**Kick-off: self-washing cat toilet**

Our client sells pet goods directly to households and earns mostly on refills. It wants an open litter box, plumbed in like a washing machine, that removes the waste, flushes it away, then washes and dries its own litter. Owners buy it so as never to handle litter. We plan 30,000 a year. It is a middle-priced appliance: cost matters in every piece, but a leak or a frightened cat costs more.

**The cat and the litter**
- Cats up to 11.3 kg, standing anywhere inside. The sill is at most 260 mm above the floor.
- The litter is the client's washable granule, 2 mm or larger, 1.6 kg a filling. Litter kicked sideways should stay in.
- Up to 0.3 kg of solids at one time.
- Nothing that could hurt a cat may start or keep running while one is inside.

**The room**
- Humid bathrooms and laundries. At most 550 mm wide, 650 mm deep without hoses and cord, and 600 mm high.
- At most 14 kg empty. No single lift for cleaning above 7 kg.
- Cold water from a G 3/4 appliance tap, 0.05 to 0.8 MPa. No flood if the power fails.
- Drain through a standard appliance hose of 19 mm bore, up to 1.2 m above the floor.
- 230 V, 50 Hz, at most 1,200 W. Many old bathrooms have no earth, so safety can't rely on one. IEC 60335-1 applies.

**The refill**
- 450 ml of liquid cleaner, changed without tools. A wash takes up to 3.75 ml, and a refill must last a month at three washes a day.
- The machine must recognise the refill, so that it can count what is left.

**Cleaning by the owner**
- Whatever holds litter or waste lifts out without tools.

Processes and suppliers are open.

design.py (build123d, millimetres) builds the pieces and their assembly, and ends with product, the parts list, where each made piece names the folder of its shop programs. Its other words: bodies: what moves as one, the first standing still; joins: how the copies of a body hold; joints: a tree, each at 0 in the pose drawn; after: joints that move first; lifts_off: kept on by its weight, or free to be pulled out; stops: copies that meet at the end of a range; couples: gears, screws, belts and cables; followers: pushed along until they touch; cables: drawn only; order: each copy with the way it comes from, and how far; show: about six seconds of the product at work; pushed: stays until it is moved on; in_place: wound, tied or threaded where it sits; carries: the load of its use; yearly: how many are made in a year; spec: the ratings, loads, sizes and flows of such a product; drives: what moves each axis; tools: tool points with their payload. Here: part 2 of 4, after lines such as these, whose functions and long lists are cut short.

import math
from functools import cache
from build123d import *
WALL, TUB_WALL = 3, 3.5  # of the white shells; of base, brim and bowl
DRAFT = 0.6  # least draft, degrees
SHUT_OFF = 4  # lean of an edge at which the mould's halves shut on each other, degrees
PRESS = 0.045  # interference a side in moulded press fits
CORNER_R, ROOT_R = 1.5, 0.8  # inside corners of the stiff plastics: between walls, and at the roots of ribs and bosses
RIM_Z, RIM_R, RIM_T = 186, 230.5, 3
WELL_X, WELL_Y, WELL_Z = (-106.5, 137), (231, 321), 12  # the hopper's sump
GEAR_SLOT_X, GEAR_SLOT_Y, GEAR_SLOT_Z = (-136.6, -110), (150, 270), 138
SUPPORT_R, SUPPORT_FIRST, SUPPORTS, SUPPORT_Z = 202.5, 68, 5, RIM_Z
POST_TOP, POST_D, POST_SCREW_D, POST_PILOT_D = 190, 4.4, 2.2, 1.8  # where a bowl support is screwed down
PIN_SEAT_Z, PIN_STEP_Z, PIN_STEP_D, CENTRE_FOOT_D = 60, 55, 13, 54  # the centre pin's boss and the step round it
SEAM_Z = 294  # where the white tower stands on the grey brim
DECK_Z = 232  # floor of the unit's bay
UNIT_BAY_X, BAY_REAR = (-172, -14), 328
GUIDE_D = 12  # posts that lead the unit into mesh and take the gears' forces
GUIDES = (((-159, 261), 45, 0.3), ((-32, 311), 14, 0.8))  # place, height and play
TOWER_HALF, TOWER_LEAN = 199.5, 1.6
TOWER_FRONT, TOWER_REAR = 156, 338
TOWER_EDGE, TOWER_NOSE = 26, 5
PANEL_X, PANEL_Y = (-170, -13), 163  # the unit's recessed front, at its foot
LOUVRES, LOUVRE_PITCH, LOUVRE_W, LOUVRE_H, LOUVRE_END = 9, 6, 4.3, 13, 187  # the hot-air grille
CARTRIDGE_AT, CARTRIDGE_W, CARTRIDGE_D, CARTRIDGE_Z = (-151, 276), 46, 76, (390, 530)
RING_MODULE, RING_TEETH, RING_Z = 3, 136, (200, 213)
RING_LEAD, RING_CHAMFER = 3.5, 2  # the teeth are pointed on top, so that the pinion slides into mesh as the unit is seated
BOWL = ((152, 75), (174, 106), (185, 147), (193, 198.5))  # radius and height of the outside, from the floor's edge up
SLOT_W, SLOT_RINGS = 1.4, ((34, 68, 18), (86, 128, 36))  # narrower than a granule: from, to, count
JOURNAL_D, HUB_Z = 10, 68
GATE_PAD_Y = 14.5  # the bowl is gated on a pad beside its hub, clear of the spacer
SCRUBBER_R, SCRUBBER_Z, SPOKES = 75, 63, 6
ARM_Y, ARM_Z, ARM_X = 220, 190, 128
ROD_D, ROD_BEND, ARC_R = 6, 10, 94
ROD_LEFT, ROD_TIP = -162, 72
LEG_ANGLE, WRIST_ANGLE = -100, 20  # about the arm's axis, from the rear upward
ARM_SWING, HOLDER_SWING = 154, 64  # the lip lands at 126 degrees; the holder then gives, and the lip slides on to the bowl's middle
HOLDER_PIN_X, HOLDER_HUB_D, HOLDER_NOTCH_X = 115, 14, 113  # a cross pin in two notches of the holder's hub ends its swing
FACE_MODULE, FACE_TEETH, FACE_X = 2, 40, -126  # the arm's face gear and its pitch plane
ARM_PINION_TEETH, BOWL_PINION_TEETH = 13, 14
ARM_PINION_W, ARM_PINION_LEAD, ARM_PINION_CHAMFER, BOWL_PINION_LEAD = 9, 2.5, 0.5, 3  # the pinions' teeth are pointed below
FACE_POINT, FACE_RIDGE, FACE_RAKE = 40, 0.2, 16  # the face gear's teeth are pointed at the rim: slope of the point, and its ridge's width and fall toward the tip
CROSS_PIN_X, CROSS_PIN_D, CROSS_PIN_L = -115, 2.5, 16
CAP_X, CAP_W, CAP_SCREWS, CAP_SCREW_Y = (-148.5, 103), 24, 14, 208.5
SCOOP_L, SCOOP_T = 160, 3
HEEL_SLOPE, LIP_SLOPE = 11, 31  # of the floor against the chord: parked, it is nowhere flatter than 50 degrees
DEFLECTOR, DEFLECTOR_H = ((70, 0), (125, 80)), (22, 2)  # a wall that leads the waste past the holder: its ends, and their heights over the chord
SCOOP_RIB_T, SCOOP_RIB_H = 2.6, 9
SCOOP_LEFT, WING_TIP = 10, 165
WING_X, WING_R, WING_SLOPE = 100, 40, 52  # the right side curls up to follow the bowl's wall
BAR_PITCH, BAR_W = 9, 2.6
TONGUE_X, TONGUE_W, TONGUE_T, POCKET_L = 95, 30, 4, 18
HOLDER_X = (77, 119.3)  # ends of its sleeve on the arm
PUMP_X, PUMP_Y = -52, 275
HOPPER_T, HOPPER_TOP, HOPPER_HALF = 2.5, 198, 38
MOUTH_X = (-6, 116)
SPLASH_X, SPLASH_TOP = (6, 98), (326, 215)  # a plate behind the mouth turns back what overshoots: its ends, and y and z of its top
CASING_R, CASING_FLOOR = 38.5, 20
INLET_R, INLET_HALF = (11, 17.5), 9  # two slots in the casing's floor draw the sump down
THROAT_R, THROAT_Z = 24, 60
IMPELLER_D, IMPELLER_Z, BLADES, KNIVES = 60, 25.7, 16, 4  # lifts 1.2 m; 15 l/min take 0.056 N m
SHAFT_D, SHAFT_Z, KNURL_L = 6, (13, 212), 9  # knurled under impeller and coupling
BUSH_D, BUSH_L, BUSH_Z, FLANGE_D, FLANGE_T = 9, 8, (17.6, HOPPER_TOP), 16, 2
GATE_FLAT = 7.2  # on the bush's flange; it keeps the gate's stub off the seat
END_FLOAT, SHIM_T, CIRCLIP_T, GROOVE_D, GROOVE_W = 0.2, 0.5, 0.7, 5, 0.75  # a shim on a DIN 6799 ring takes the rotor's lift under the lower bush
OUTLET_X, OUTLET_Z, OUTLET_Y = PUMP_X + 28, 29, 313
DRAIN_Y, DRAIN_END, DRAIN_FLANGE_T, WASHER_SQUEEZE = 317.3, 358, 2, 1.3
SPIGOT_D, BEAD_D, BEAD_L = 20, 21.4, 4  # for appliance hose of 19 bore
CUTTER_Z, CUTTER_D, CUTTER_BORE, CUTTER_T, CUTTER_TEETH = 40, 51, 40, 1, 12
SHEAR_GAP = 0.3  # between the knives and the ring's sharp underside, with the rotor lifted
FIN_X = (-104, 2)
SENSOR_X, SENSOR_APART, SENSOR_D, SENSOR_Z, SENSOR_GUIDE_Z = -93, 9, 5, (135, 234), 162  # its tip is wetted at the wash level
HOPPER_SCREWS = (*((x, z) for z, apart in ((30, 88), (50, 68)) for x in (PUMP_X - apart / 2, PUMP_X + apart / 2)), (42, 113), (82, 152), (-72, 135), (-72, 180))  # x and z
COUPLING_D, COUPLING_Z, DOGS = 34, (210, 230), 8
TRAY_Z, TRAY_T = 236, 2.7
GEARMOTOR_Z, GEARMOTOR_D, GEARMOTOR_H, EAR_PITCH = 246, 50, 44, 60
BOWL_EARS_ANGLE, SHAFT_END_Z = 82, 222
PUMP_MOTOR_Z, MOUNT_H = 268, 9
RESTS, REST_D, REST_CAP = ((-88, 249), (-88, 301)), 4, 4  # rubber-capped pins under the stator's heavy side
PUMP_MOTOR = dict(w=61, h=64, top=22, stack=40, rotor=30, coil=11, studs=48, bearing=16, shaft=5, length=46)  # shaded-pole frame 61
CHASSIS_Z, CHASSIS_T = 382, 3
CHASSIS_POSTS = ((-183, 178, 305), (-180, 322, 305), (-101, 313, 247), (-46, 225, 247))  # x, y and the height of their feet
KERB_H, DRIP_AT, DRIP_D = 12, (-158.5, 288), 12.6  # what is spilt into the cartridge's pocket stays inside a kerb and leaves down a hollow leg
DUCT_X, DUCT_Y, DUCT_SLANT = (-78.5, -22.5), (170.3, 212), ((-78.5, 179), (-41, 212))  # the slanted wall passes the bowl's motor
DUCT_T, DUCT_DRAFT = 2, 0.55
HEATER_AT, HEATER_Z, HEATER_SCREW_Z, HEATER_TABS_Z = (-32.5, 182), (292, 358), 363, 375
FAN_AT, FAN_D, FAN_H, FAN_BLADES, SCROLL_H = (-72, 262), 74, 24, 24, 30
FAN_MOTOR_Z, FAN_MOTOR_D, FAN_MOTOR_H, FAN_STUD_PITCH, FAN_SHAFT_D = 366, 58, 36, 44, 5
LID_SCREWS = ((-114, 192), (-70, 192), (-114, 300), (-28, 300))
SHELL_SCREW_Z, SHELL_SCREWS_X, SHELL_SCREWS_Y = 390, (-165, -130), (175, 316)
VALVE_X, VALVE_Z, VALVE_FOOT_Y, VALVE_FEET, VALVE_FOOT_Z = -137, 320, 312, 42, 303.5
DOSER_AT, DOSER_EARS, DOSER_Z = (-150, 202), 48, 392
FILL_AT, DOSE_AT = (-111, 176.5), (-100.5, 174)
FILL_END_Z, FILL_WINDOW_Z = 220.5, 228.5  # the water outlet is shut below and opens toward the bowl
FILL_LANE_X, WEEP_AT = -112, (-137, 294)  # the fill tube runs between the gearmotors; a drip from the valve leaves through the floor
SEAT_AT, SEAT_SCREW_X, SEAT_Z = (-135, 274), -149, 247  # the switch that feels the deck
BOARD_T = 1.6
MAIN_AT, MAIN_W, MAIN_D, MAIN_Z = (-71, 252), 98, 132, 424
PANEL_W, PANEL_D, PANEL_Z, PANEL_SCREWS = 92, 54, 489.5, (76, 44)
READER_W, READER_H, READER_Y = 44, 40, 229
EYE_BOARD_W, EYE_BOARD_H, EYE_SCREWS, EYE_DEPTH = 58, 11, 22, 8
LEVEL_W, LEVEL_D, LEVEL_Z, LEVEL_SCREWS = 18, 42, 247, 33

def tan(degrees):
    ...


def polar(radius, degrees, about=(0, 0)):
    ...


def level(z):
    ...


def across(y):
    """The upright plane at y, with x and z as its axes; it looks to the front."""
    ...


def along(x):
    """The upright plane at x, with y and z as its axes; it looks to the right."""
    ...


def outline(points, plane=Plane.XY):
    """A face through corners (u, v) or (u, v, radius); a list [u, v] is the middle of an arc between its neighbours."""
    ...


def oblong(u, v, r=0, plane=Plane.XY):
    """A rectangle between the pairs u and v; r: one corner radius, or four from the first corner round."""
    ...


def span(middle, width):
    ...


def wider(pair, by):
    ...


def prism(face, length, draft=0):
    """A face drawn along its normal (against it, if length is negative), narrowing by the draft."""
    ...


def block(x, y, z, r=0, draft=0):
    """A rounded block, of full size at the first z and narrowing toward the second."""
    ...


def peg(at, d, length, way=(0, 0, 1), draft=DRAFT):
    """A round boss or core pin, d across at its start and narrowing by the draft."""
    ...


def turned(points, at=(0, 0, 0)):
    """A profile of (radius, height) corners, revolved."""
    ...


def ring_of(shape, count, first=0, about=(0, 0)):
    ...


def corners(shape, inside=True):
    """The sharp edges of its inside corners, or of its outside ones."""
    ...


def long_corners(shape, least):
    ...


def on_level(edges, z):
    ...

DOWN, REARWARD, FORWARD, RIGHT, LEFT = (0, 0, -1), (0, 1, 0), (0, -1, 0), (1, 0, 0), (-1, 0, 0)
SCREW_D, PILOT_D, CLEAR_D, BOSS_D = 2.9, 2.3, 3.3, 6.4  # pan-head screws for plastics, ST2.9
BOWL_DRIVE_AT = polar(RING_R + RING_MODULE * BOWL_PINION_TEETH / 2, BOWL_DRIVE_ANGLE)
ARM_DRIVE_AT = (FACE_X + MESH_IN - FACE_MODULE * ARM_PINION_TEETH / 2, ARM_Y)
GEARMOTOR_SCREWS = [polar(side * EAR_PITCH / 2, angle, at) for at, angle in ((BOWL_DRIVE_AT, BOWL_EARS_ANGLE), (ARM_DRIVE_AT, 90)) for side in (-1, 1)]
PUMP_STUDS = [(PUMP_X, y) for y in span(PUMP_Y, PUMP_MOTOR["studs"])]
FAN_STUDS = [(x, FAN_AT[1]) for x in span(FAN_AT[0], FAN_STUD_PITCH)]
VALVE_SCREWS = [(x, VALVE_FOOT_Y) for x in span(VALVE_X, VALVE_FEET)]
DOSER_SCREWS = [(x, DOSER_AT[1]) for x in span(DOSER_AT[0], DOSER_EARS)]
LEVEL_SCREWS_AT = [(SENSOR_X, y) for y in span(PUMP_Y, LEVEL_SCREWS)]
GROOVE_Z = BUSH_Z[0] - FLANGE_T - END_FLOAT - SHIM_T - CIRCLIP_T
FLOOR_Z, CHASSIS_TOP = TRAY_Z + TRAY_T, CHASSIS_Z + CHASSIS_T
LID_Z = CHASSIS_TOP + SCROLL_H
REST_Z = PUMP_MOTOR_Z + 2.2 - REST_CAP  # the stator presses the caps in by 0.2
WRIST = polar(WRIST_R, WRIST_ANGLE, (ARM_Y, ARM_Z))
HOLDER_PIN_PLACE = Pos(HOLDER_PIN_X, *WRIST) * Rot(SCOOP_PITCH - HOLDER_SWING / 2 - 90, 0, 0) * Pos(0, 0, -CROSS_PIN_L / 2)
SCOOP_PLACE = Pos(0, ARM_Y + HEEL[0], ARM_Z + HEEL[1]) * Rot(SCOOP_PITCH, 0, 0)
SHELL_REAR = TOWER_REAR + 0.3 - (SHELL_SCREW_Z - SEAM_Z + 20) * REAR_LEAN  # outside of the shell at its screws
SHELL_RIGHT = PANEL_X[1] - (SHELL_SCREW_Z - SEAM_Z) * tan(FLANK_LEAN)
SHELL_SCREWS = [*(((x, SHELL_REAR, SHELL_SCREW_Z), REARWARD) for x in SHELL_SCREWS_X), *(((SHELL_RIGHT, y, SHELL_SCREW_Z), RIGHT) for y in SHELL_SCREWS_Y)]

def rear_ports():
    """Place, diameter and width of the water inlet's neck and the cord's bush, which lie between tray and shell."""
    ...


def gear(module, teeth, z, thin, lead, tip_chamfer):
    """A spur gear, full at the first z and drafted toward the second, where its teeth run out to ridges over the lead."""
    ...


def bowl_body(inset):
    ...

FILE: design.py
def make_bowl():
    floor = BOWL[0][1]
    with BuildPart() as bowl:
        add([bowl_body(0), gear(RING_MODULE, RING_TEETH, RING_Z, 0.15, RING_LEAD, RING_CHAMFER)])
        add(bowl_body(TUB_WALL), mode=Mode.SUBTRACT)
        # Hub on the centre pin, stiffening ribs, and sockets that take the scrubber round
        add(turned([(0, HUB_Z), (8, HUB_Z), (8.2, floor + 1), (7.6, floor + 9, 3), (0, floor + 9)]))
        add(ring_of(block((7, 136), (-1.1, 1.1), (floor, floor - 5), 0, 1), SPOKES, 30))
        add(block(span(0, 6), span(GATE_PAD_Y, 2.6), (floor, HUB_Z), 0.5, 1))
        add(ring_of(peg((SCRUBBER_R, 0, floor), 9.4, 5, DOWN, 1) - peg((SCRUBBER_R, 0, floor - 5), 5.4, 5, draft=0), SPOKES))
        add(turned([(0, HUB_Z), (JOURNAL_D / 2 + 0.8, HUB_Z), (JOURNAL_D / 2 + 0.25, HUB_Z + 0.6), (JOURNAL_D / 2 + 0.12, floor + 6), (0, floor + 6)]), mode=Mode.SUBTRACT)
        for inner, outer, count in SLOT_RINGS:
            add(ring_of(block((inner, outer), span(0, SLOT_W), (floor, floor + TUB_WALL), 0.6, 1), count, 5), mode=Mode.SUBTRACT)
    return bowl.part


def make_centre_pin():
    """It caps the base's boss and stands on the step, and is screwed down through its hollow journal."""
    seat, journal, foot, skirt = BOSS_D / 2 + 0.05, JOURNAL_D / 2, PIN_STEP_Z - PIN_SEAT_Z, PIN_STEP_D / 2
    with BuildPart() as pin:
        add(turned([(seat + 0.4, foot), (skirt - 0.1, foot), (skirt, 0), (10, 0), (10, 3), (journal, 3), (journal - 0.17, 19.5), (journal - 1, 20.5), (3.1, 20.5), (2.92, 3), (CLEAR_D / 2, 3), (CLEAR_D / 2, 0), (seat, 0), (seat + 0.05, foot + 0.4)]))
    return pin.part


def make_spacer():
    with BuildPart() as spacer:
        add(turned([(JOURNAL_D / 2 + 0.25, 0), (11, 0), (11, 2), (JOURNAL_D / 2 + 0.25, 2)]))
    return spacer.part


def make_scrubber():
    with BuildPart() as scrubber:
        with BuildSketch():
            Circle(SCRUBBER_R + 3)
            Circle(SCRUBBER_R - 3, mode=Mode.SUBTRACT)
            Circle(12)
            with PolarLocations(SCRUBBER_R / 2, SPOKES, 30):
                Rectangle(SCRUBBER_R, 5)
            Circle(JOURNAL_D / 2 + 0.25, mode=Mode.SUBTRACT)
        extrude(amount=3)
        add(ring_of(block((14, SCRUBBER_R - 1), (-0.9, 0.9), (0, -6), 0, 1), SPOKES, 30))  # blades that sweep the tub's floor
        add(ring_of(peg((SCRUBBER_R, 0, 3), 5, 8, draft=1.5), SPOKES))
        add(ring_of(peg((SCRUBBER_R, 0, 0), 2.4, 8, draft=1.5), SPOKES), mode=Mode.SUBTRACT)
    return scrubber.part


def make_support():
    """It caps its post; the screw's head lies sunk under the face that catches the bowl."""
    high, seat, r, clear = BOWL[3][1] - 0.3 - SUPPORT_Z, POST_TOP - SUPPORT_Z, POST_D / 2 + 0.05, POST_SCREW_D / 2 + 0.2
    with BuildPart() as support:
        add(turned([(r + 0.15, 0), (4.4, 0), (4.5, seat + 1.5), (5.7, seat + 1.5), (7.2, 0), (9, 0), (8.95, 1.5), (5.6, high, 1.5), (2.6, high), (2.5, seat + 3), (clear, seat + 3), (clear, seat), (r, seat)]))
    return support.part


def arm_path():
    """Along the axis, down to the arc, round it, and back to the left as the holder's pivot."""
    def at(x, r, angle):
        return Vector(x, *polar(r, angle, (ARM_Y, ARM_Z)))

    knee = math.degrees(math.asin(ROD_BEND / (ARC_R - ROD_BEND)))
    last = WRIST_ANGLE - math.degrees(math.atan(ROD_BEND / ARC_R))
    turn = at(ARM_X - ROD_BEND, 0, 0)
    leg = at(ARM_X, ROD_BEND, LEG_ANGLE), at(ARM_X, (ARC_R - ROD_BEND) * math.cos(math.radians(knee)), LEG_ANGLE)
    arc = at(ARM_X, ARC_R, LEG_ANGLE + knee), at(ARM_X, ARC_R, 0), at(ARM_X, ARC_R, last)
    wrist = Vector(ARM_X - ROD_BEND, *WRIST)
    return Wire([Edge.make_line(at(ROD_LEFT, 0, 0), turn), Edge.make_tangent_arc(turn, RIGHT, leg[0]), Edge.make_line(*leg), Edge.make_tangent_arc(leg[1], leg[1] - leg[0], arc[0]),
                 Edge.make_three_point_arc(*arc), Edge.make_tangent_arc(arc[2], (0, *polar(1, last + 90)), wrist), Edge.make_line(wrist, (ROD_TIP, *WRIST))])


def cross_hole():
    return peg((CROSS_PIN_X, ARM_Y, ARM_Z - CROSS_PIN_L), CROSS_PIN_D, 2 * CROSS_PIN_L, draft=0)


def pipe(path, d, bore=0):
    with BuildPart() as tube:
        with BuildSketch(Plane(path @ 0, z_dir=path % 0)):
            Circle(d / 2)
            if bore:
                Circle(bore / 2, mode=Mode.SUBTRACT)
        sweep(path=path)
    return tube.part


def make_arm():
    with BuildPart() as arm:
        add(pipe(arm_path(), ROD_D))
        chamfer(arm.faces().filter_by(GeomType.PLANE).edges(), 0.5)
        add([cross_hole(), HOLDER_PIN_PLACE * peg((0, 0, 0), CROSS_PIN_D, CROSS_PIN_L, draft=0)], mode=Mode.SUBTRACT)
    return arm.part


def face_tooth():
    """One tooth of the face gear, on the x axis and pointing to -z from the pitch plane: at each radius the rack that fits the pinion there."""
    pinion, sections = FACE_MODULE * ARM_PINION_TEETH / 2, []
    pitch = FACE_MODULE * FACE_TEETH / 2
    end, foot = pitch + 4.9, 2.6
    for r in (pitch - 0.5, pitch + 2, end):
        angle, rolling = math.acos(math.cos(math.radians(20)) * pitch / r), pinion * r / pitch
        gap = 2 * rolling * (math.pi / 2 / ARM_PINION_TEETH + tan(20) - math.radians(20) - math.tan(angle) + angle)
        root, tip = ((2 * math.pi * r / FACE_TEETH - gap - 0.3) / 2 + (pinion + z - rolling) * math.tan(angle) for z in (foot, -1.6))
        sections.append(outline([(-root, foot), (-tip, -1.6), (tip, -1.6), (root, foot)], along(r)).outer_wire())
    ridge, eaves = FACE_RIDGE / 2, FACE_RIDGE / 2 + 6 * tan(FACE_POINT)
    point = outline([(end, -ridge), (end, ridge), (end - 6, eaves), (end - 6, -eaves)], level(foot))
    return Solid.make_loft(sections, ruled=True) & Solid.extrude(point, (-5 * tan(FACE_RAKE), 0, -5))


GEAR_PLACE = Pos(FACE_X, ARM_Y, ARM_Z) * Rot(0, 90, 0)


def make_arm_gear(cored=False):
    """z runs along the arm's axis from the pitch plane; cored: as it leaves the mould, before it is drilled."""
    left, right = CAP_X[0] + CAP_W / 2 + 0.3 - FACE_X, GEAR_SLOT_X[1] - 0.1 - FACE_X
    rim, bore = FACE_MODULE * FACE_TEETH / 2 + 5, ROD_D / 2 + 0.05
    with BuildPart() as wheel:
        add(turned([(bore + 0.5, left), (5.9, left), (6.1, 2.5), (rim, 2.5), (rim - 0.1, 8.5), (rim - 2.5, 8.5), (rim - 2.7, 5.5), (6.2, 5.5), (6, right), (bore + 0.5, right), (bore - 0.5 * cored, right - 0.5 - 0.5 * cored), (bore - 0.2 * cored, left + 0.5 + 0.2 * cored)]))
        add(ring_of(face_tooth(), FACE_TEETH))
        add(ring_of(block((5, rim - 2), (-1, 1), (5.5, 8.5)), 6, 30))
        add(ring_of(block((4.5, CROSS_PIN_L / 2 + 0.1), span(0, 7), (5.5, right), (0, 1, 1, 0), DRAFT), 2))  # lugs that bear the cross pin
        if not cored:
            add(GEAR_PLACE.inverse() * cross_hole(), mode=Mode.SUBTRACT)
    return wheel.part


def cap_tunnel():
    """For the rod and the saddle under it."""
    foot, r = RIM_Z - ARM_Z, ROD_D / 2 + 0.2
    return prism(outline([(-5.9, foot), (5.9, foot), (5.7, -1), (r + 0.07, -1), (r, 0), [0, r], (-r, 0), (-r - 0.07, -1), (-5.7, -1)], along(-2 * CAP_W)), 4 * CAP_W)


def make_bearing_cap():
    """About the arm's axis."""
    foot = RIM_Z - ARM_Z
    with BuildPart() as cap:
        add(prism(outline([(-17, foot), (9, foot), (7.5, 1), [0, 6.2], (-7.5, 1), (-8.3, foot + 3), (-17, foot + 3)], along(-CAP_W / 2)), CAP_W))
        add(cap_tunnel(), mode=Mode.SUBTRACT)
        add(block(span(0, CAP_W), (-17, 10), (foot, 7), (3, 3, 0, 0), DRAFT), mode=Mode.INTERSECT)
        add([peg((x, CAP_SCREW_Y - ARM_Y, foot), CLEAR_D, 3, draft=0) for x in span(0, CAP_SCREWS)], mode=Mode.SUBTRACT)
    return cap.part


def scoop_sag(y):
    """How far the floor's middle surface lies off the chord."""
    t = y / SCOOP_L
    return y * (1 - t) * ((1 - t) * tan(HEEL_SLOPE) + t * tan(LIP_SLOPE))


def scoop_sheet(low, high, margin=0):
    """The scoop's curved floor between two heights over its middle surface; y runs from heel to lip, z out of the belly."""
    bend = math.radians(WING_SLOPE)
    curl = [(WING_X + WING_R * math.sin(a), -WING_R * (1 - math.cos(a))) for a in (0, bend / 2, bend)]
    left, right = SCOOP_LEFT - 2 - margin, WING_TIP + 2 + margin
    line = [(left, 0), *curl, (right, curl[2][1] - (right - curl[2][0]) * math.tan(bend))]
    sections = []
    for y in (-2 - margin + (SCOOP_L + 4 + 2 * margin) * k / 6 for k in range(7)):
        a, b = ([(x, z + scoop_sag(y) + h) for x, z in line] for h in (low, high))
        sections.append(outline([*a[:2], list(a[2]), *a[3:], *b[:2:-1], list(b[2]), *b[1::-1]], across(y)).outer_wire())
    return Solid.make_loft(sections)


def scoop_cheek_slots():
    ys = (22, SCOOP_L / 2, SCOOP_L - 22)
    edges = [[(y, scoop_sag(y) - high) for y in ys] for high in (6, 11, 15, 20)]
    return [prism(outline([a[0], list(a[1]), a[2], b[2], list(b[1]), b[0]], along(SCOOP_LEFT - 1)), 5) for a, b in (edges[:2], edges[2:])]


def scoop_rib(ends, tops, root):
    """A wall between two points of the scoop's plan; tops: its z at both ends; root: a z beyond the floor, where it is thickest."""
    length, way = math.dist(*ends), Vector(*ends[1]) - Vector(*ends[0])
    side = prism(outline([(-1, root), (length + 1, root), (length + 1, tops[1]), (-1, tops[0])], across(4)), 8)
    wall = block((0, length), span(0, SCOOP_RIB_T + 0.4), (root, max(tops, key=lambda z: abs(z - root))), 0, DRAFT)
    return Plane(ends[0], x_dir=way, z_dir=(0, 0, 1)) * (wall & side)


def make_scoop():
    half, left, belly = SCOOP_T / 2, SCOOP_LEFT, scoop_sheet(0, 60)
    plan = outline([(left, 0, 2), (118, 0, 3), [127, 70], (WING_TIP, SCOOP_L - 12, 2), (122, SCOOP_L, 10), (left, SCOOP_L, 2)], level(40))
    sieve = outline([(left + 5, 13), (72, 20), (100, 56), [122, 96], (WING_TIP - 10, SCOOP_L - 16), (121, SCOOP_L - 6), (left + 5, SCOOP_L - 6)], level(40))
    brace = (TONGUE_X - 8, 6), (left + 2.5, 134)  # the rib that crosses the bars
    sieve -= outline([(x + side * 2.3, y) for (x, y), side in ((brace[0], -1), (brace[0], 1), (brace[1], 1), (brace[1], -1))], level(40))
    edges = [left + 5 + BAR_PITCH * k for k in range(12)]
    edges += [edges[-1] + 7.5 * k for k in range(1, 6)]
    slots = [slot for a, b in zip(edges, edges[1:]) for slot in (sieve & oblong((a, b - BAR_W), (0, SCOOP_L), 0, level(40))).faces() if slot.area > 25]
    x0, x1 = span(TONGUE_X, TONGUE_W)
    with BuildPart() as scoop:
        add(scoop_sheet(-half, half))
        # Under the floor, one rib runs along the heel and one across the bars
        add([scoop_rib(ends, tops, -4) - scoop_sheet(-60, 0) for ends, tops in ((((left + 1, 6), (x1, 6)), (5, SCOOP_RIB_H + 2)), (brace, (SCOOP_RIB_H + 6, scoop_sag(brace[1][1]) + 4)))])
        fillet(corners(scoop.part), ROOT_R)
        # The deflector, and behind it the ribs that carry the scoop's load to the tongue
        (xa, ya), (xb, yb) = DEFLECTOR
        feet = [(x, ya + (x - xa) * (yb - ya) / (xb - xa)) for x in (x0 + 2, TONGUE_X, x1 - 2)]
        add(scoop_rib(((xa + 1.4, ya + 2), (xb, yb)), [-h for h in DEFLECTOR_H], 20) - belly)
        add([scoop_rib(((x, 0.5), (x, y)), (-SCOOP_RIB_H, -SCOOP_RIB_H), 20) - belly for x, y in feet])
        fillet(long_corners(scoop.part, SCOOP_RIB_H), ROOT_R)
        add(prism(plan, -120), mode=Mode.INTERSECT)
        add([prism(slot, -120) for slot in slots], mode=Mode.SUBTRACT)
        # The cheek along the left edge
        cheek = prism(outline([(1, 20), (SCOOP_L - 1, 20), (SCOOP_L - 2, 0), (SCOOP_L - 8, -20, 3), (6, -20, 3), (2, 0)], along(left)), 4)
        add((cheek & block((left + 0.2, left + 3.4), (0, SCOOP_L), (20, -21), 0, DRAFT)).cut(belly, *scoop_cheek_slots()))
        fillet(long_corners(scoop.part, SCOOP_L / 2).sort_by(Axis.X)[-1], CORNER_R)
        # The tongue, with two barbed prongs that clip behind the holder
        end = -POCKET_L - 2.2
        prongs = [[(x, -1.8), (x, end), (x + way * 0.8, end), (x + way * 0.8, end - 1), (x - way * 1.2, end - 5), (x - way * 2.6, end - 5), (x - way * 2.6, -2), (x - way * 4.6, -2), (x - way * 4.6, end)] for x, way in ((x0, -1), (x1, 1))]
        add(prism(outline([(x0 - 3, 3), (x0 - 3, -1.8), *prongs[0], *prongs[1][::-1], (x1 + 3, -1.8), (x1 + 3, 3)], level(-TONGUE_T / 2)), TONGUE_T))
    return scoop.part


def holder_pocket():
    return prism(oblong(span(TONGUE_X, TONGUE_W + 0.2), span(0, TONGUE_T + 0.15), 0, across(-POCKET_L - 2)), -POCKET_L, -DRAFT)


def holder_notches():
    """The room in which the cross pin swings."""
    pivot = (SCOOP_PLACE.inverse() * Pos(0, *WRIST)).position
    centre, r, swing = (pivot.Y, pivot.Z), CROSS_PIN_L / 2 + 0.4, HOLDER_SWING / 2
    half, points = CROSS_PIN_D / 2 + 0.02 - (HOLDER_PIN_X - HOLDER_NOTCH_X) * tan(SHUT_OFF), []
    for middle in (0, 180):
        first, last = (polar(half, middle + side * (swing + 90), polar(r, middle + side * swing, centre)) for side in (-1, 1))
        points += [first, list(polar(math.hypot(r, half), middle, centre)), last, polar(half / math.cos(math.radians(swing)), middle + 90, centre)]
    return prism(outline(points, along(HOLDER_NOTCH_X)), HOLDER_X[1] - HOLDER_NOTCH_X, -SHUT_OFF)


def make_holder():
    """In the scoop's frame."""
    pivot = (SCOOP_PLACE.inverse() * Pos(0, *WRIST)).position
    centre, (left, web) = (pivot.Y, pivot.Z), HOLDER_X
    with BuildPart() as holder:
        add([peg((web, *centre), 11.6, web - left, LEFT), peg((web, *centre), HOLDER_HUB_D, web - HOLDER_NOTCH_X + 3, LEFT)])
        add(prism(oblong((-POCKET_L - 2, -2), (-5.2, 4.8), 1, along(web)), left - web, DRAFT))
        add(prism(oblong((0.5 - POCKET_L, -4.5), (-2.6, 2.4), 1, along(web)), TONGUE_X + TONGUE_W / 2 + 2.6 - web, 1), mode=Mode.SUBTRACT)
        add([holder_pocket(), holder_notches(), peg((left, *centre), ROD_D + 0.3, web - left, RIGHT, 0)], mode=Mode.SUBTRACT)
    return holder.part


def funnel(inset):
    """The rear half of the hopper's funnel, from the round throat to the mouth, whose rim falls away from the joint, or with inset the room in it."""
    r, past = THROAT_R + HOPPER_T - 0.3 - inset, 2 * bool(inset)
    turns = (-past, 25, 70, 110, 155, 180 + past)
    throat = [point for a, b in zip(turns, turns[1:]) for point in (polar(r, a, (PUMP_X, PUMP_Y)), list(polar(r, (a + b) / 2, (PUMP_X, PUMP_Y))))] + [polar(r, turns[-1], (PUMP_X, PUMP_Y))]
    x0, x1, y0, y1 = MOUTH_X[0] + 1.15 * inset, MOUTH_X[1] - 1.45 * inset, throat[0][1], PUMP_Y + HOPPER_HALF - inset
    right, left = 16 - inset, 10 - inset
    mouth = [(x1, y0), (x1 - 1.5, y1 - right), list(polar(right, 45, (x1 - 1.5 - right, y1 - right))), (x1 - 1.5 - right, y1), (x0 + 1.5 + left, y1), list(polar(left, 135, (x0 + 1.5 + left, y1 - left))), (x0 + 1.5, y1 - left), (x0, y0)]
    body = Solid.make_loft([outline(throat, level(THROAT_Z)).outer_wire(), outline(mouth, level(HOPPER_TOP)).outer_wire()], ruled=True)
    return body.split(Plane((0, PUMP_Y, HOPPER_TOP - 0.1), z_dir=(0, tan(SHUT_OFF), 1)), Keep.BOTTOM).solid()


def hopper_rooms():
    """Funnel, pump casing with its floor slots and the grooves for cutter and lower bush, and the shaft's tunnel."""
    seat, groove, flange, (low, high) = BUSH_D / 2 + 0.05, CUTTER_D / 2 + 0.2, FLANGE_D / 2 + 0.1, BUSH_Z
    eye, wall, floor, under = THROAT_R - 1, CASING_R - HOPPER_T, CASING_FLOOR, low - FLANGE_T - 0.05
    casing = turned([(0, WELL_Z - 3), (6.5, WELL_Z - 1), (6.5, under), (flange, under), (flange, low + 0.05), (seat, low + 0.05), (seat, floor - 0.3), (wall, floor + 1, 2),
                     (wall, CUTTER_Z - 2.5, 2), (eye, CUTTER_Z - 1.5), (eye, CUTTER_Z - 0.1), (groove, CUTTER_Z - 0.05), (groove, CUTTER_Z + CUTTER_T + 0.05), (eye, CUTTER_Z + CUTTER_T + 0.2),
                     (THROAT_R, CUTTER_Z + 6), (THROAT_R, THROAT_Z), (seat, THROAT_Z), (seat, high + 1), (0, high + 3)], (PUMP_X, PUMP_Y, 0))
    slots = [prism(oblong(sorted(PUMP_X + side * r for r in INLET_R), (WELL_Z - 1, floor + 2), 0, across(PUMP_Y)), -INLET_HALF, SHUT_OFF) for side in (-1, 1)]
    return [funnel(HOPPER_T), casing, *slots]


def casing_seam(play):
    """The tongue on the front half that runs round the pressure chamber, or with play its groove in the back half."""
    wall, inner = CASING_R - HOPPER_T, (CASING_FLOOR - 1.3, CUTTER_Z - 0.5)
    outside, inside = (oblong(span(PUMP_X, 2 * (wall + 1.4 + grow)), wider(inner, grow), 2.5 + grow, across(PUMP_Y)) for grow in (1.3 + play, -play))
    gaps = [oblong(span(PUMP_X, 2 * (half - play)), z, 0, across(PUMP_Y)) for half, z in ((INLET_R[1] + 2, (0, OUTLET_Z)), (CUTTER_D / 2 + 4, (OUTLET_Z, THROAT_Z)))]
    return [Solid.extrude(side, (0, 1.2 + 3 * play, 0)) for side in outside.cut(inside, *gaps).faces()]


def hopper_rear_half():
    low, (x0, x1) = CASING_FLOOR - HOPPER_T, FIN_X
    tunnel = BUSH_D / 2 + HOPPER_T
    web = [(x0, WELL_Z), (x1, WELL_Z), (x1 + 1, 56), (24, 84), (24, 96), (62, 106), (62, 134), (98, 146), (98, 180), (MOUTH_X[0] + 4, HOPPER_TOP - 1), (-82, HOPPER_TOP - 1), (-82, 64), (x0, 50)]
    with BuildPart() as half:
        add(turned([(0, WELL_Z + 1.3), (10.2, WELL_Z + 1.5), (10.4, low), (CASING_R, low + 1.1, 4), (CASING_R, CUTTER_Z, 4), (THROAT_R + 3.5, CUTTER_Z + 3), (THROAT_R + HOPPER_T, CUTTER_Z + 6),
                    (THROAT_R + HOPPER_T, THROAT_Z), (tunnel, THROAT_Z), (tunnel, HOPPER_TOP - 1), (0, HOPPER_TOP - 1)], (PUMP_X, PUMP_Y, 0)))
        add([funnel(0), prism(outline(web, across(PUMP_Y)), -HOPPER_T)])
        add(prism(oblong((x0 + 1, MOUTH_X[0] + 1), (HOPPER_TOP - 3.2, HOPPER_TOP), 0, across(PUMP_Y)), -27, DRAFT))  # top plate
        add(prism(oblong((x0 + 1, -80), span(SENSOR_GUIDE_Z, 4), 0, across(PUMP_Y)), -5.2, DRAFT))  # guide of the water sensor
        add(prism(outline([(PUMP_Y, 0), (PUMP_Y + 50, 0), (PUMP_Y + 50, HOPPER_TOP - 50 * tan(DRAFT)), (PUMP_Y, HOPPER_TOP)], along(-120)), 260), mode=Mode.INTERSECT)
        sleeve_r = COUPLING_D / 2 + 3.4
        nose = turned([(0, HOPPER_TOP - 2), (sleeve_r, HOPPER_TOP - 2), (sleeve_r, HOPPER_TOP + 3), (sleeve_r - 3, HOPPER_TOP + 7), (0, HOPPER_TOP + 7)], (PUMP_X, PUMP_Y, 0))
        add([prism(oblong(span(x, 2.4), (HOPPER_TOP - 1.5, HOPPER_TOP + 6), 0, across(PUMP_Y)), -20, DRAFT) & nose for x in span(PUMP_X, 24)])  # ribs that centre it in the brim
        for room in (*hopper_rooms(), sensor_way()):
            add(room, mode=Mode.SUBTRACT)
        add(block(span(PUMP_X + CUTTER_D / 2, 3.4), span(PUMP_Y, 4.4), (CUTTER_Z - 0.05, CUTTER_Z + CUTTER_T + 0.05)), mode=Mode.SUBTRACT)  # the cutter's key slot
    return half.part


def sensor_way():
    return block(span(SENSOR_X, SENSOR_APART + SENSOR_D + 0.5), span(PUMP_Y, SENSOR_D + 0.4), (SENSOR_GUIDE_Z - 10, HOPPER_TOP + 1), 2.6)


def outlet_bore():
    return peg((OUTLET_X, PUMP_Y, OUTLET_Z), 14, OUTLET_Y - PUMP_Y, REARWARD)


def splash_plate(front=0):
    """With front, also that much room before it."""
    (y1, z1), y0 = SPLASH_TOP, PUMP_Y + HOPPER_HALF
    section = outline([(y0 - 2.4 - front, HOPPER_TOP - 1), (y0 - 2.4, HOPPER_TOP - 4), (y0 - 0.4, HOPPER_TOP - 4), (y1, z1 - 1.5), (y1 - 1.8, z1), *([(y0 - 2.4 - front, z1 + 4)] if front else [])], along(SPLASH_X[0] - 9))
    return prism(section, 120) & prism(oblong(wider(SPLASH_X, 3), (HOPPER_TOP - 12, z1 + 12), 0, across(PUMP_Y)), -60, SHUT_OFF)


def make_hopper_back():
    with BuildPart() as back:
        add([hopper_rear_half(), splash_plate()])
        add(peg((OUTLET_X, PUMP_Y, OUTLET_Z), 18.6, OUTLET_Y - PUMP_Y, REARWARD).cut(*hopper_rooms()))
        add([peg((x, PUMP_Y + 1, z), BOSS_D, 8.5, REARWARD) for x, z in HOPPER_SCREWS])
        add([outlet_bore(), *casing_seam(0.05), *(peg((x, PUMP_Y, z), PILOT_D, 8, REARWARD, 0) for x, z in HOPPER_SCREWS)], mode=Mode.SUBTRACT)
    return back.part


def sump_windows():
    return [prism(oblong(span(PUMP_X + u, 6), (CUTTER_Z + 7, THROAT_Z - 2), 2, across(PUMP_Y - 29)), -10, 1) for u in (-9, 0, 9)]


def make_hopper_front():
    with BuildPart() as front:
        add([hopper_rear_half().mirror(across(PUMP_Y)), *casing_seam(0)])
        add([*sump_windows(), *(peg((x, PUMP_Y, z), CLEAR_D, HOPPER_T, FORWARD, 0) for x, z in HOPPER_SCREWS)], mode=Mode.SUBTRACT)
    return front.part


def make_shaft():
    with BuildPart() as shaft:
        Cylinder(SHAFT_D / 2, SHAFT_Z[1] - SHAFT_Z[0], align=(Align.CENTER, Align.CENTER, Align.MIN))
        chamfer(shaft.edges().filter_by(GeomType.CIRCLE), 0.5)
        add(turned([(r, GROOVE_Z - SHAFT_Z[0] + z) for r, z in ((GROOVE_D / 2, 0), (SHAFT_D, 0), (SHAFT_D, GROOVE_W), (GROOVE_D / 2, GROOVE_W))]), mode=Mode.SUBTRACT)
    return shaft.part


def make_impeller():
    """Blades on both faces of the web balance its thrust: the upper ones empty the funnel, the lower ones the sump."""
    r, bore, (under, web), edge = IMPELLER_D / 2, SHAFT_D / 2, (1.2, 3.4), CUTTER_Z - SHEAR_GAP - END_FLOAT - IMPELLER_Z
    with BuildPart() as impeller:
        add(turned([(bore, 0), (5.5, 0), (5.5, under), (r - 2, under), (r - 2, web), (6, web), (5.6, 12), (bore, 12)]))
        steps = prism(outline([(16, under), (r, under), (r - 0.2, 8.4), (22, 8.4), (21, 5.6), (16.2, 5.6)], across(2)), 4)  # low near the shaft, tall outside
        add(ring_of(steps & block((0, r + 1), span(0, 1.8), (under, 9), 0, DRAFT), BLADES))
        add(ring_of(block((10, r), span(0, 1.8), (under, -1.4), 0, 1), BLADES // 2))
        # Knives shear under the cutter's teeth; their horns stand up through its bore and break what lies on it
        knife = prism(outline([(5, under), (22.6, under), (22.3, edge), (13.2, edge), (12.8, edge + 6), (10, edge + 6), (5, 11)], across(2)), 4)
        add(ring_of(knife & block((0, r), span(0, 3), (under, edge + 6), 0, DRAFT), KNIVES))
    return impeller.part


def make_bush():
    with BuildPart() as bush:
        r, bore = BUSH_D / 2, SHAFT_D / 2 + 0.1
        add(turned([(bore, -BUSH_L), (r - 0.1, -BUSH_L), (r, 0), (FLANGE_D / 2, 0), (FLANGE_D / 2, FLANGE_T), (bore + 0.4, FLANGE_T), (bore, FLANGE_T - 0.4)]))
        split(bisect_by=along(GATE_FLAT), keep=Keep.BOTTOM)
    return bush.part


def cutter_outlines():
    """The ring's edge with its key, and its toothed bore."""
    r, bore, step = CUTTER_D / 2, CUTTER_BORE / 2, 360 / CUTTER_TEETH
    edge = [(math.sqrt(r * r - 4), 2), [-r, 0], (math.sqrt(r * r - 4), -2), (r + 1.5, -2, 0.6), (r + 1.5, 2, 0.6)]
    return edge, [corner for k in range(CUTTER_TEETH) for corner in ((*polar(bore - 2.5, k * step), 0.5), (*polar(bore + 1, (k + 0.15) * step), 0.8))]


def make_cutter():
    edge, bore = cutter_outlines()
    with BuildPart() as cutter:
        add(prism(outline(edge) - outline(bore), CUTTER_T))
    return cutter.part

def make_coupling():
    r, (low, high), bore = COUPLING_D / 2, (z - COUPLING_Z[0] for z in COUPLING_Z), SHAFT_D / 2 - PRESS
    stem = BUSH_Z[1] + FLANGE_T + 0.8 - COUPLING_Z[0]
    with BuildPart() as coupling:
        add(turned([(bore + 0.4, stem), (5.4, stem), (5.6, low), (r - 0.3, low, 3), (r, high), (r - 2.2, high), (r - 2.6, low + 2.5), (bore + 0.2, low + 2.5), (bore, low + 1), (bore, low - 6.5)]))
        rib = prism(outline([(9, 2), (r - 1.5, 2), (r - 1.5, high - 1), (9.3, high - 5)], across(2)), 4)
        roof = Solid.make_loft([outline([(-2, 1), (2, 1), (2, z - 3.5), (0, z + 0.5), (-2, z - 3.5)], along(x)).outer_wire() for x, z in ((7.75, high - 6), (r + 0.05, high))], ruled=True)
        add(ring_of(rib & block((0, r), (-1.1, 1.1), (2, high), 0, DRAFT) & roof, DOGS))
        fillet(corners(coupling.part), ROOT_R)
    return coupling.part


def make_dog():
    """Pressed on the knurl of the impeller motor's shaft; its pointed vanes find their way between the coupling's ribs."""
    bore = PUMP_MOTOR["shaft"] / 2 - PRESS
    with BuildPart() as dog:
        add(turned([(0, -3), (4.8, -3), (5, 10), (13.5, 10), (13.5, 12), (bore + 0.4, 12), (bore, 7.5), (bore, 0), (0, 0)]))
        vane = prism(outline([(4, 10), (4.2, -3), (11, -3), (13, -1), (13.3, 10)], across(2)), 4)
        keel = prism(outline([(0, -3.5), (2, 0.5), (2, 11), (-2, 11), (-2, 0.5)], along(0)), 15)
        add(ring_of(vane & block((0, 14), (-1.1, 1.1), (10, -3), 0, DRAFT) & keel, DOGS))
    return dog.part


def make_water_sensor():
    """A light guide: down one leg, across the prism tip, up the other. It lies in the plane z = 0, tip at the origin."""
    half, length = (SENSOR_APART + SENSOR_D) / 2, SENSOR_Z[1] - SENSOR_Z[0]
    collar = HOPPER_TOP - SENSOR_Z[0]
    with BuildPart() as sensor:
        add(prism(outline([(0, 0, 0.5), (half, half), (half, half + 3), (-half, half + 3), (-half, half)], level(-2.25)), 4.5))
        add(prism(oblong(span(0, 2 * half), span(0, 4.5), 2.2, across(0)), -length), mode=Mode.INTERSECT)  # round ends, so that it draws out through the hopper's guides to be cleaned
        add([peg((x, half, 0), SENSOR_D - 0.6, length - half, REARWARD, 0) for x in span(0, SENSOR_APART)])
        add([block(span(0, w), (y, y + 3), (-1.5, 1.5)) for w, y in ((SENSOR_APART, collar / 2), (2 * half + 4, collar))])  # a tie, and the collar that it hangs by
    return sensor.part


def make_outlet_washer():
    """40 Shore A; z runs toward the drain connection from the end of the hopper's outlet. Its tall bead rides over the flange's bevel."""
    face = DRAIN_Y - OUTLET_Y + WASHER_SQUEEZE
    with BuildPart() as washer:
        add(turned([(8.6, -3), (11.5, -3), (11.5, 2.5), (10, face, 0.8), (8, face, 0.8), (6.6, 2.5), (6.6, 0), (8.6, 0)]))
    return washer.part


def make_drain_connection():
    """z runs to the rear from the sealing face. The spigot takes appliance hose of 19 bore, whose clip sits behind the bead."""
    end, flange, r = DRAIN_END - DRAIN_Y, DRAIN_FLANGE_T, SPIGOT_D / 2
    with BuildPart() as drain:
        add(turned([(9, 0), (13, 0), (15.5, 1.2), (15.5, flange), (11.1, flange), (11, 15), (r, 17), (r, end - BEAD_L - 1), (BEAD_D / 2, end - BEAD_L), (9.2, end), (7.3, end), (7.9, 1.5), (9, 1.5)]))
    return drain.part


def tray_body(inset):
    x, y = (UNIT_BAY_X[0] + 2, PANEL_X[1] - WALL - 0.5), (PANEL_Y + WALL + 0.3, BAY_REAR - 2)
    body = block(wider(x, -inset), wider(y, -inset), (SEAM_Z + WALL, TRAY_Z + inset), 7 - inset, 1)
    return body.fillet(5 - inset, body.faces().sort_by(Axis.Z)[0].edges())


def tray_corings():
    """Hollowed from below: the posts under impeller motor and valve, the sockets for the brim's guides, and the hot-air louvres."""
    (x0, y0), (x1, y1) = DUCT_SLANT
    louvres = []
    for k in range(LOUVRES):
        x = span(sum(DUCT_X) / 2 + (k - (LOUVRES - 1) / 2) * LOUVRE_PITCH, LOUVRE_W)
        end = min(LOUVRE_END, y0 + (x[0] - x0) * (y1 - y0) / (x1 - x0) - 2.5)
        louvres.append(block(x, (PANEL_Y, end), (TRAY_Z, TRAY_Z + LOUVRE_H), 0, 1) - tray_body(TRAY_T))
    sockets = [peg((*at, TRAY_Z), GUIDE_D + play, DECK_Z + high + 1 - TRAY_Z) for at, high, play in GUIDES]
    return [*(peg((*at, TRAY_Z), 14, PUMP_MOTOR_Z - MOUNT_H - 2.5 - TRAY_Z, draft=1) for at in PUMP_STUDS), *(peg((*at, TRAY_Z), 6.4, VALVE_FOOT_Z - 11 - TRAY_Z, draft=1) for at in VALVE_SCREWS), *sockets, *louvres]


def fill_bore():
    top, r = FLOOR_Z + 14, 2.55
    return turned([(0, FILL_END_Z + 2), (r - (FILL_WINDOW_Z - FILL_END_Z - 2) * tan(SHUT_OFF), FILL_END_Z + 2), (r, FILL_WINDOW_Z), (r + 0.25, top), (0, top)], (*FILL_AT, 0))


def fill_window():
    return Plane((*FILL_AT, 0), x_dir=(-FILL_AT[0], -FILL_AT[1], 0), z_dir=(0, 0, 1)) * block((1, 7), span(0, 12), (FILL_END_Z, FILL_WINDOW_Z), 0, 2)


def drip_bore():
    """The chassis' drain leg ends in it."""
    return peg((*DRIP_AT, FLOOR_Z + 8), DRIP_D + 2.8, 8 + TRAY_T, DOWN)


def make_tray():
    bosses = [*((*at, GEARMOTOR_Z) for at in GEARMOTOR_SCREWS), *((*at, LEVEL_Z) for at in LEVEL_SCREWS_AT), (SEAT_SCREW_X, SEAT_AT[1], SEAT_Z), *CHASSIS_POSTS]
    with BuildPart() as tray:
        add(tray_body(0))
        # The flange rests on the brim; its two tongues close the shell's notches
        add(block((-TOWER_HALF, 0), (TOWER_FRONT, TOWER_REAR), (SEAM_Z, SEAM_Z + WALL)))
        fillet(corners(tray.part), CORNER_R)
        flange = block((-TOWER_HALF + WALL + 0.4, -30), (PANEL_Y + WALL + 0.3, TOWER_REAR - WALL - 0.4), (SEAM_Z + WALL, SEAM_Z - CORNER_R), (2, 0, 2, TOWER_EDGE - WALL))
        add(tray_body(0) + flange, mode=Mode.INTERSECT)
        for x, z, d, w in rear_ports():
            add(block(span(x, w - 0.4), (TOWER_REAR - 4, TOWER_REAR - 0.2), (SEAM_Z, z), 0, 1) - peg((x, TOWER_REAR, z), d, 5, FORWARD, 0))
        add(tray_body(TRAY_T), mode=Mode.SUBTRACT)
        add([peg((x, y, z - 9), BOSS_D + 0.2, 9) for x, y, z in bosses])
        add([peg((*at, FLOOR_Z), 17, GEARMOTOR_Z - FLOOR_Z, draft=1) for at in (BOWL_DRIVE_AT, ARM_DRIVE_AT)])  # collars that centre the gearmotors
        add([peg((*at, FLOOR_Z), 18.6, PUMP_MOTOR_Z - MOUNT_H - FLOOR_Z, draft=1) for at in PUMP_STUDS])
        add([peg((*at, REST_Z), REST_D, REST_Z - FLOOR_Z, DOWN, -DRAFT) + block(span(at[0], 12), span(at[1], 2), (FLOOR_Z, REST_Z - 8), 0, DRAFT) for at in RESTS])
        add([peg((*at, FLOOR_Z), 10.6, VALVE_FOOT_Z - 8.5 - FLOOR_Z, draft=1) + peg((*at, VALVE_FOOT_Z - 9), BOSS_D + 0.2, 9) for at in VALVE_SCREWS])
        add([block(span(x, 2.7), (y + 3, BAY_REAR - 3.5), (FLOOR_Z - 1, SEAM_Z - 1), 0, 0.55) & tray_body(1) for x, y in VALVE_SCREWS])  # ribs take a tug on the hose
        fillet(corners(tray.part).filter_by_position(Axis.Z, TRAY_Z, SEAM_Z - 0.5), ROOT_R)
        add([peg((*at, FLOOR_Z), GUIDE_D + play + 4.8, DECK_Z + high + 3.4 - FLOOR_Z) for at, high, play in GUIDES])
        add([peg((*FILL_AT, FLOOR_Z), 8.8, 14), peg((*FILL_AT, TRAY_Z), 8.8, TRAY_Z - FILL_END_Z, DOWN)])  # the water outlet
        add(peg((*DRIP_AT, FLOOR_Z), DRIP_D + 7.2, 8) & tray_body(1))
        add((prism(duct_plan(2.2, FLOOR_Z), 3) - prism(duct_plan(0.2, FLOOR_Z), 3)) & block((DUCT_X[0] - 3, DUCT_X[1] - 4), (DUCT_Y[0] + 6, DUCT_Y[1] + 3), (FLOOR_Z, FLOOR_Z + 3)))  # kerb for the duct
        add([peg(at, PILOT_D, 9, DOWN, 0) for at in (*bosses, *((*at, VALVE_FOOT_Z) for at in VALVE_SCREWS))], mode=Mode.SUBTRACT)
        add(tray_corings(), mode=Mode.SUBTRACT)
        add([peg((*at, GEARMOTOR_Z), 12.2, GEARMOTOR_Z - TRAY_Z, DOWN) for at in (BOWL_DRIVE_AT, ARM_DRIVE_AT)], mode=Mode.SUBTRACT)
        add([peg((*at, PUMP_MOTOR_Z - MOUNT_H), 7, 2.5, DOWN, 0) for at in PUMP_STUDS], mode=Mode.SUBTRACT)
        add([fill_bore(), fill_window(), drip_bore()], mode=Mode.SUBTRACT)
        add([peg((*at, FLOOR_Z), d, TRAY_T, DOWN, 0) for at, d in (((PUMP_X, PUMP_Y), 8), (DOSE_AT, 4), (WEEP_AT, 5), (SEAT_AT, 7.2), *(((x, PUMP_Y), 4.5) for x in span(SENSOR_X, SENSOR_APART)))], mode=Mode.SUBTRACT)
    return tray.part


def motor_seat(z):
    """The gearmotor's 7 shaft, from its end up to z; the flat has no draft, so it bears all along."""
    return peg((0, 0, SHAFT_END_Z), 7.06, z - SHAFT_END_Z, draft=-DRAFT) - block((2.52, 5), (-5, 5), (SHAFT_END_Z, z))


def make_bowl_pinion():
    low, high, top = RING_Z[0] + 1 - BOWL_PINION_LEAD, RING_Z[1] + 1, TRAY_Z - 1
    with BuildPart() as pinion:
        add(gear(RING_MODULE, BOWL_PINION_TEETH, (high, low), 0.15, BOWL_PINION_LEAD, RING_CHAMFER))
        add(peg((0, 0, high), 12.6, top - high))
        add([peg((0, 0, low), 30, high - low - 3, draft=1), peg((0, 0, low), 7.8, SHAFT_END_Z - 2.5 - low), motor_seat(top), peg((0, 0, SHAFT_END_Z), 3.3, 2.5, DOWN, 0)], mode=Mode.SUBTRACT)
    return pinion.part


def make_arm_pinion():
    """Its long hub keeps fingers off the screw."""
    top, low = TRAY_Z - 0.5, SHAFT_END_Z - 12
    with BuildPart() as pinion:
        add(gear(FACE_MODULE, ARM_PINION_TEETH, (top, top - ARM_PINION_W), 0.1, ARM_PINION_LEAD, ARM_PINION_CHAMFER))
        add(peg((0, 0, top - ARM_PINION_W), 17, ARM_PINION_W - 2.5, draft=1), mode=Mode.SUBTRACT)
        add(peg((0, 0, top), 12.4, top - low, DOWN))
        add([motor_seat(top), peg((0, 0, SHAFT_END_Z), 3.3, 2.5, DOWN, 0), peg((0, 0, low), 6.6, SHAFT_END_Z - 2.5 - low)], mode=Mode.SUBTRACT)
    return pinion.part


def duct_plan(grow, z):
    """The outside of the duct's foot, or a line that far round it."""
    (x0, x1), (y0, y1) = DUCT_X, DUCT_Y
    plan = outline([(*corner, 3.5) for corner in ((x0, y0), (x1, y0), (x1, y1), *DUCT_SLANT[::-1])], level(z))
    face = Face(plan.outer_wire().offset_2d(grow))
    return face if face.normal_at().Z > 0 else -face


def duct_body(inset):
    return prism(duct_plan((CHASSIS_Z - FLOOR_Z) * tan(DUCT_DRAFT) - inset, CHASSIS_Z), FLOOR_Z - CHASSIS_Z, DUCT_DRAFT)


def duct_notch():
    """For the heater's terminals, and under it a slot for its screw; the heater's block closes both."""
    x, sill, low = HEATER_AT[0], HEATER_TABS_Z - 4, HEATER_SCREW_Z - CLEAR_D / 2
    return block(span(x, 11), span(DUCT_Y[1], 9), (CHASSIS_Z, sill), 0, SHUT_OFF) + block(span(x, CLEAR_D + 1.3), span(DUCT_Y[1], 7), (sill, low), 0, SHUT_OFF)


def duct_mouth():
    """It opens to the louvres."""
    return block(wider(DUCT_X, -2.3), (DUCT_Y[0] - 3, DUCT_Y[0] + 4), (FLOOR_Z, TRAY_Z + LOUVRE_H), 0, SHUT_OFF)


def make_duct():
    """It stands against the tray's front, right behind the louvres."""
    front = DUCT_Y[0]
    with BuildPart() as duct:
        add(duct_body(0))
        add(duct_body(DUCT_T), mode=Mode.SUBTRACT)
        add([block(x, span(HEATER_AT[1], 2.6), (FLOOR_Z, HEATER_Z[0]), 0, DUCT_DRAFT) & duct_body(1) for x in ((DUCT_X[0], DUCT_X[0] + 11), (DUCT_X[1] - 4.5, DUCT_X[1] + 4))])  # the heater stands on these
        add(prism(outline([(front - 1, FLOOR_Z), (front + 1.6, FLOOR_Z), (front - 1, FLOOR_Z + 2.6)], along(DUCT_X[0] - 2)), 60), mode=Mode.SUBTRACT)  # clears the tray's corner
        add([duct_mouth(), duct_notch()], mode=Mode.SUBTRACT)
    return duct.part


def scroll(grow, z):
    """The blower's spiral with its outlet to the front."""
    r, front = FAN_D / 2 + 3 + grow, 183 - grow
    tongue = polar(r, -72, FAN_AT)
    return outline([(tongue[0] - 1.4 * grow, front, 2 + grow), (FAN_AT[0] + r + 9, front, 2 + grow), (FAN_AT[0] + r + 9, FAN_AT[1]), list(polar(r + 6, 90, FAN_AT)), (FAN_AT[0] - r - 3, FAN_AT[1]), list(polar(r + 1.4, -126, FAN_AT)), (tongue[0] - 1.4 * grow, tongue[1])], level(z))


def chassis_pilots(side):
    return [peg(Vector(at) - Vector(way) * 2, PILOT_D, 9, -Vector(way), 0) for at, way in SHELL_SCREWS if way == side]


def make_chassis():
    top, rear, right = CHASSIS_TOP, SHELL_REAR - WALL - 0.15, SHELL_RIGHT - WALL - 0.1
    front, (cx, cy) = PANEL_Y + 5, CARTRIDGE_AT
    socket = CARTRIDGE_Z[0] - 15
    with BuildPart() as chassis:
        add(block((-193.5, right), (front, rear), (CHASSIS_Z, top), (2, 2, 2, TOWER_EDGE - WALL)))
        # On the plate: the scroll, the kerb round the shell's pocket, and bosses for the scroll's lid and the dosing pump
        outside, inside = (Solid.make_loft([scroll(low, top).outer_wire(), scroll(high, LID_Z).outer_wire()], ruled=True) for low, high in ((2.4, 2.05), (-0.15, 0.2)))
        kerb, pool = (block(span(cx, CARTRIDGE_W + 7.6 + 2 * t), span(cy, CARTRIDGE_D + 7.6 + 2 * t), (top, top + KERB_H), 8.7 + t, draft) for t, draft in ((1.9, DRAFT), (0, -DRAFT)))
        add([outside - inside, kerb - pool, *(peg((*at, top), BOSS_D + 0.6, SCROLL_H) for at in LID_SCREWS), *(peg((*at, top), BOSS_D + 0.2, DOSER_Z - top) for at in DOSER_SCREWS)])
        fillet(on_level(corners(chassis.part), top), ROOT_R)
        # Under it: hollow legs, screwed to the tray, and the blower motor's seat
        add([*(peg((x, y, CHASSIS_Z), 15.4, CHASSIS_Z - z, DOWN, 0.55) for x, y, z in CHASSIS_POSTS), *(peg((*at, CHASSIS_Z), 8.6, CHASSIS_Z - FAN_MOTOR_Z, DOWN) for at in FAN_STUDS)])
        # Socket for the cartridge's neck, with the needle's seat, and the leg that drains both it and the kerb; the cartridge's vent breathes through it
        add(turned([(0, socket - 9), (3.6, socket - 9), (3.7, socket - 2.5), (17.8, socket - 2.5), (18, top), (0, top)], (cx, cy, 0)))
        add(peg((*DRIP_AT, CHASSIS_Z), DRIP_D + 4.6, CHASSIS_Z - TRAY_Z, DOWN, 0.55))
        fillet(corners(chassis.part).filter_by_position(Axis.Z, TRAY_Z, CHASSIS_Z + 0.1), ROOT_R)
        bores = [peg((x, y, top), 11.6, top - z - 2.5, DOWN, 0.55) for x, y, z in CHASSIS_POSTS]
        add([*(bore.fillet(ROOT_R, bore.edges().sort_by(Axis.Z)[:1]) for bore in bores), *(peg(at, CLEAR_D, 3, draft=0) for at in CHASSIS_POSTS)], mode=Mode.SUBTRACT)
        add(turned([(0, socket - 9), (1.53, socket - 9), (1.53, socket), (15.3, socket, ROOT_R), (15.5, top - 0.6), (16.1, top), (0, top)], (cx, cy, 0)), mode=Mode.SUBTRACT)
        add(peg((*DRIP_AT, top), DRIP_D, top - TRAY_Z, DOWN, 0.55), mode=Mode.SUBTRACT)
        add([peg((*at, LID_Z), PILOT_D, 10, DOWN, 0) for at in LID_SCREWS] + [peg((*at, CHASSIS_Z), 3, SCROLL_H - 9) for at in LID_SCREWS], mode=Mode.SUBTRACT)
        # Air inlet, bridged by the motor's seat; outlet with its spigot in the duct
        add(peg((*FAN_AT, CHASSIS_Z), FAN_D - 16, CHASSIS_T, draft=0) - block(span(FAN_AT[0], FAN_D), span(FAN_AT[1], 12), (CHASSIS_Z, top)), mode=Mode.SUBTRACT)
        add([peg((*FAN_AT, top), 7, CHASSIS_T, DOWN, 0), *(peg((*at, top), 4.6, top - FAN_MOTOR_Z, DOWN, 0.5) for at in FAN_STUDS)], mode=Mode.SUBTRACT)
        add(prism(duct_plan(-0.8, CHASSIS_Z), -3) - prism(duct_plan(-2.6, CHASSIS_Z), -3))
        add(prism(duct_plan(-2.6, CHASSIS_Z), CHASSIS_T) & block((-58.4, 0), (184.2, DUCT_Y[1]), (CHASSIS_Z, top), 2), mode=Mode.SUBTRACT)
        # Dosing pump's opening; slots for the reader board; lugs for the shell's screws
        add([block(span(DOSER_AT[0], 35), (DOSER_AT[1] - 17.5, DOSER_AT[1] + 22), (CHASSIS_Z, top), (12, 12, 3, 3)), *(peg((*at, DOSER_Z), PILOT_D, 8.8, DOWN, 0) for at in DOSER_SCREWS)], mode=Mode.SUBTRACT)
        slot = block(span(cx, READER_W + 0.8), wider((READER_Y - BOARD_T, READER_Y), 0.35), (top + 20, top), 0, DRAFT)
        add([block(span(x, 5.5), span(READER_Y - BOARD_T / 2, 6), (top, top + 20), 1, DRAFT) - slot for x in span(cx, READER_W)])
        lug = (top, SHELL_SCREW_Z + 3.2)
        add([block(span(x, 6), (rear - 9.5, rear), lug, 1, DRAFT) for x in SHELL_SCREWS_X] + [block((right - 9.5, right), span(y, 6), lug, 1, DRAFT) for y in SHELL_SCREWS_Y])
        add([*chassis_pilots(REARWARD), *chassis_pilots(RIGHT)], mode=Mode.SUBTRACT)
        # Ways for the wires
        add([block((-119, -24), (322, rear + 5), (CHASSIS_Z, top), 2), block((-120, -104), (front + 3, 184), (CHASSIS_Z, top), 3)], mode=Mode.SUBTRACT)
    return chassis.part


def make_scroll_lid():
    with BuildPart() as lid:
        add(block((-119, -20.5), (180, 312), (LID_Z, LID_Z + 2.5), 4))
        add(prism(scroll(0, LID_Z) - scroll(-1.6, LID_Z), -1.5))
        add([peg((*at, LID_Z + 2.5), BOSS_D + 0.6, MAIN_Z - LID_Z - 2.5, draft=1) for at in LID_SCREWS])
        add(peg((-28, 192, LID_Z + 2.5), 4, MAIN_Z - LID_Z - 2.5, draft=1))  # props the board's free corner
        add([peg((*at, LID_Z), CLEAR_D + 0.2, MAIN_Z - LID_Z) for at in LID_SCREWS], mode=Mode.SUBTRACT)
    return lid.part


def make_fan_wheel():
    """Forward-curved blades hang from the disc at z = 0; it turns clockwise seen from above, pressed on the motor's knurl."""
    r, bore, half = FAN_D / 2, FAN_SHAFT_D / 2 - PRESS, 0.85
    blade = outline([(r - 8, half), [r - 4, half + 0.3], (r - 0.4, half - 1.4), (r - 1.1, -half - 1.1), [r - 4, 0.3 - half], (r - 8, -half)], level(-2))
    with BuildPart() as wheel:
        add(turned([(bore, 0), (r, 0), (r, -2.5), (5, -2.5), (4.8, -16), (bore + 0.4, -16), (bore, -7.5)]))
        add(ring_of(prism(blade, 2 - FAN_H, 0.8), FAN_BLADES))
    return wheel.part


def make_nozzle():
    """Pressed up through the tray's floor, whose underside is z = 0."""
    with BuildPart() as nozzle:
        add(turned([(0.6, -9), (1.5, -9), (2.2, -1.5), (3.4, -1.5), (3.4, 0), (2 + PRESS, 0), (2 + PRESS, TRAY_T), (1.58, TRAY_T + 0.5), (1.5, 10), (0.7, 10)]))
    return nozzle.part


def bare_board(w, d, holes):
    with BuildPart() as board:
        add(block(span(0, w), span(0, d), (0, BOARD_T), 1.5))
        if holes:
            add([peg((*at, 0), 3.2, BOARD_T, draft=0) for at in holes], mode=Mode.SUBTRACT)
    return board.part


MAIN_HOLES = [(x - MAIN_AT[0], y - MAIN_AT[1]) for x, y in LID_SCREWS]
PANEL_HOLES = [(x, y) for x in span(0, PANEL_SCREWS[0]) for y in span(0, PANEL_SCREWS[1])]
EYE_HOLES = [(x, 0) for x in span(0, EYE_SCREWS)]
LEVEL_HOLES = [(0, y) for y in span(0, LEVEL_SCREWS)]


def make_main_board():
    return bare_board(MAIN_W, MAIN_D, MAIN_HOLES)


def make_panel_board():
    return bare_board(PANEL_W, PANEL_D, PANEL_HOLES)


def make_reader_board():
    return bare_board(READER_W, READER_H, [])


def make_eye_board():
    return bare_board(EYE_BOARD_W, EYE_BOARD_H, EYE_HOLES)


def make_level_board():
    return bare_board(LEVEL_W, LEVEL_D, LEVEL_HOLES)


# Bought parts


def make_screw(length, d=SCREW_D):
    """Pan-head screw for plastics."""
    head, high = 0.95 * d, 0.83 * d
    with BuildPart() as screw:
        add(turned([(0, -length), (0.1 * d, -length), (d / 2, 0.8 * d - length), (d / 2, 0), (head, 0), (head, high, 0.35 * d), (0, high)]))
        add(ring_of(block((0, d / 2), span(0, d / 4), (high, 0.35 * d)), 4), mode=Mode.SUBTRACT)
    return screw.part
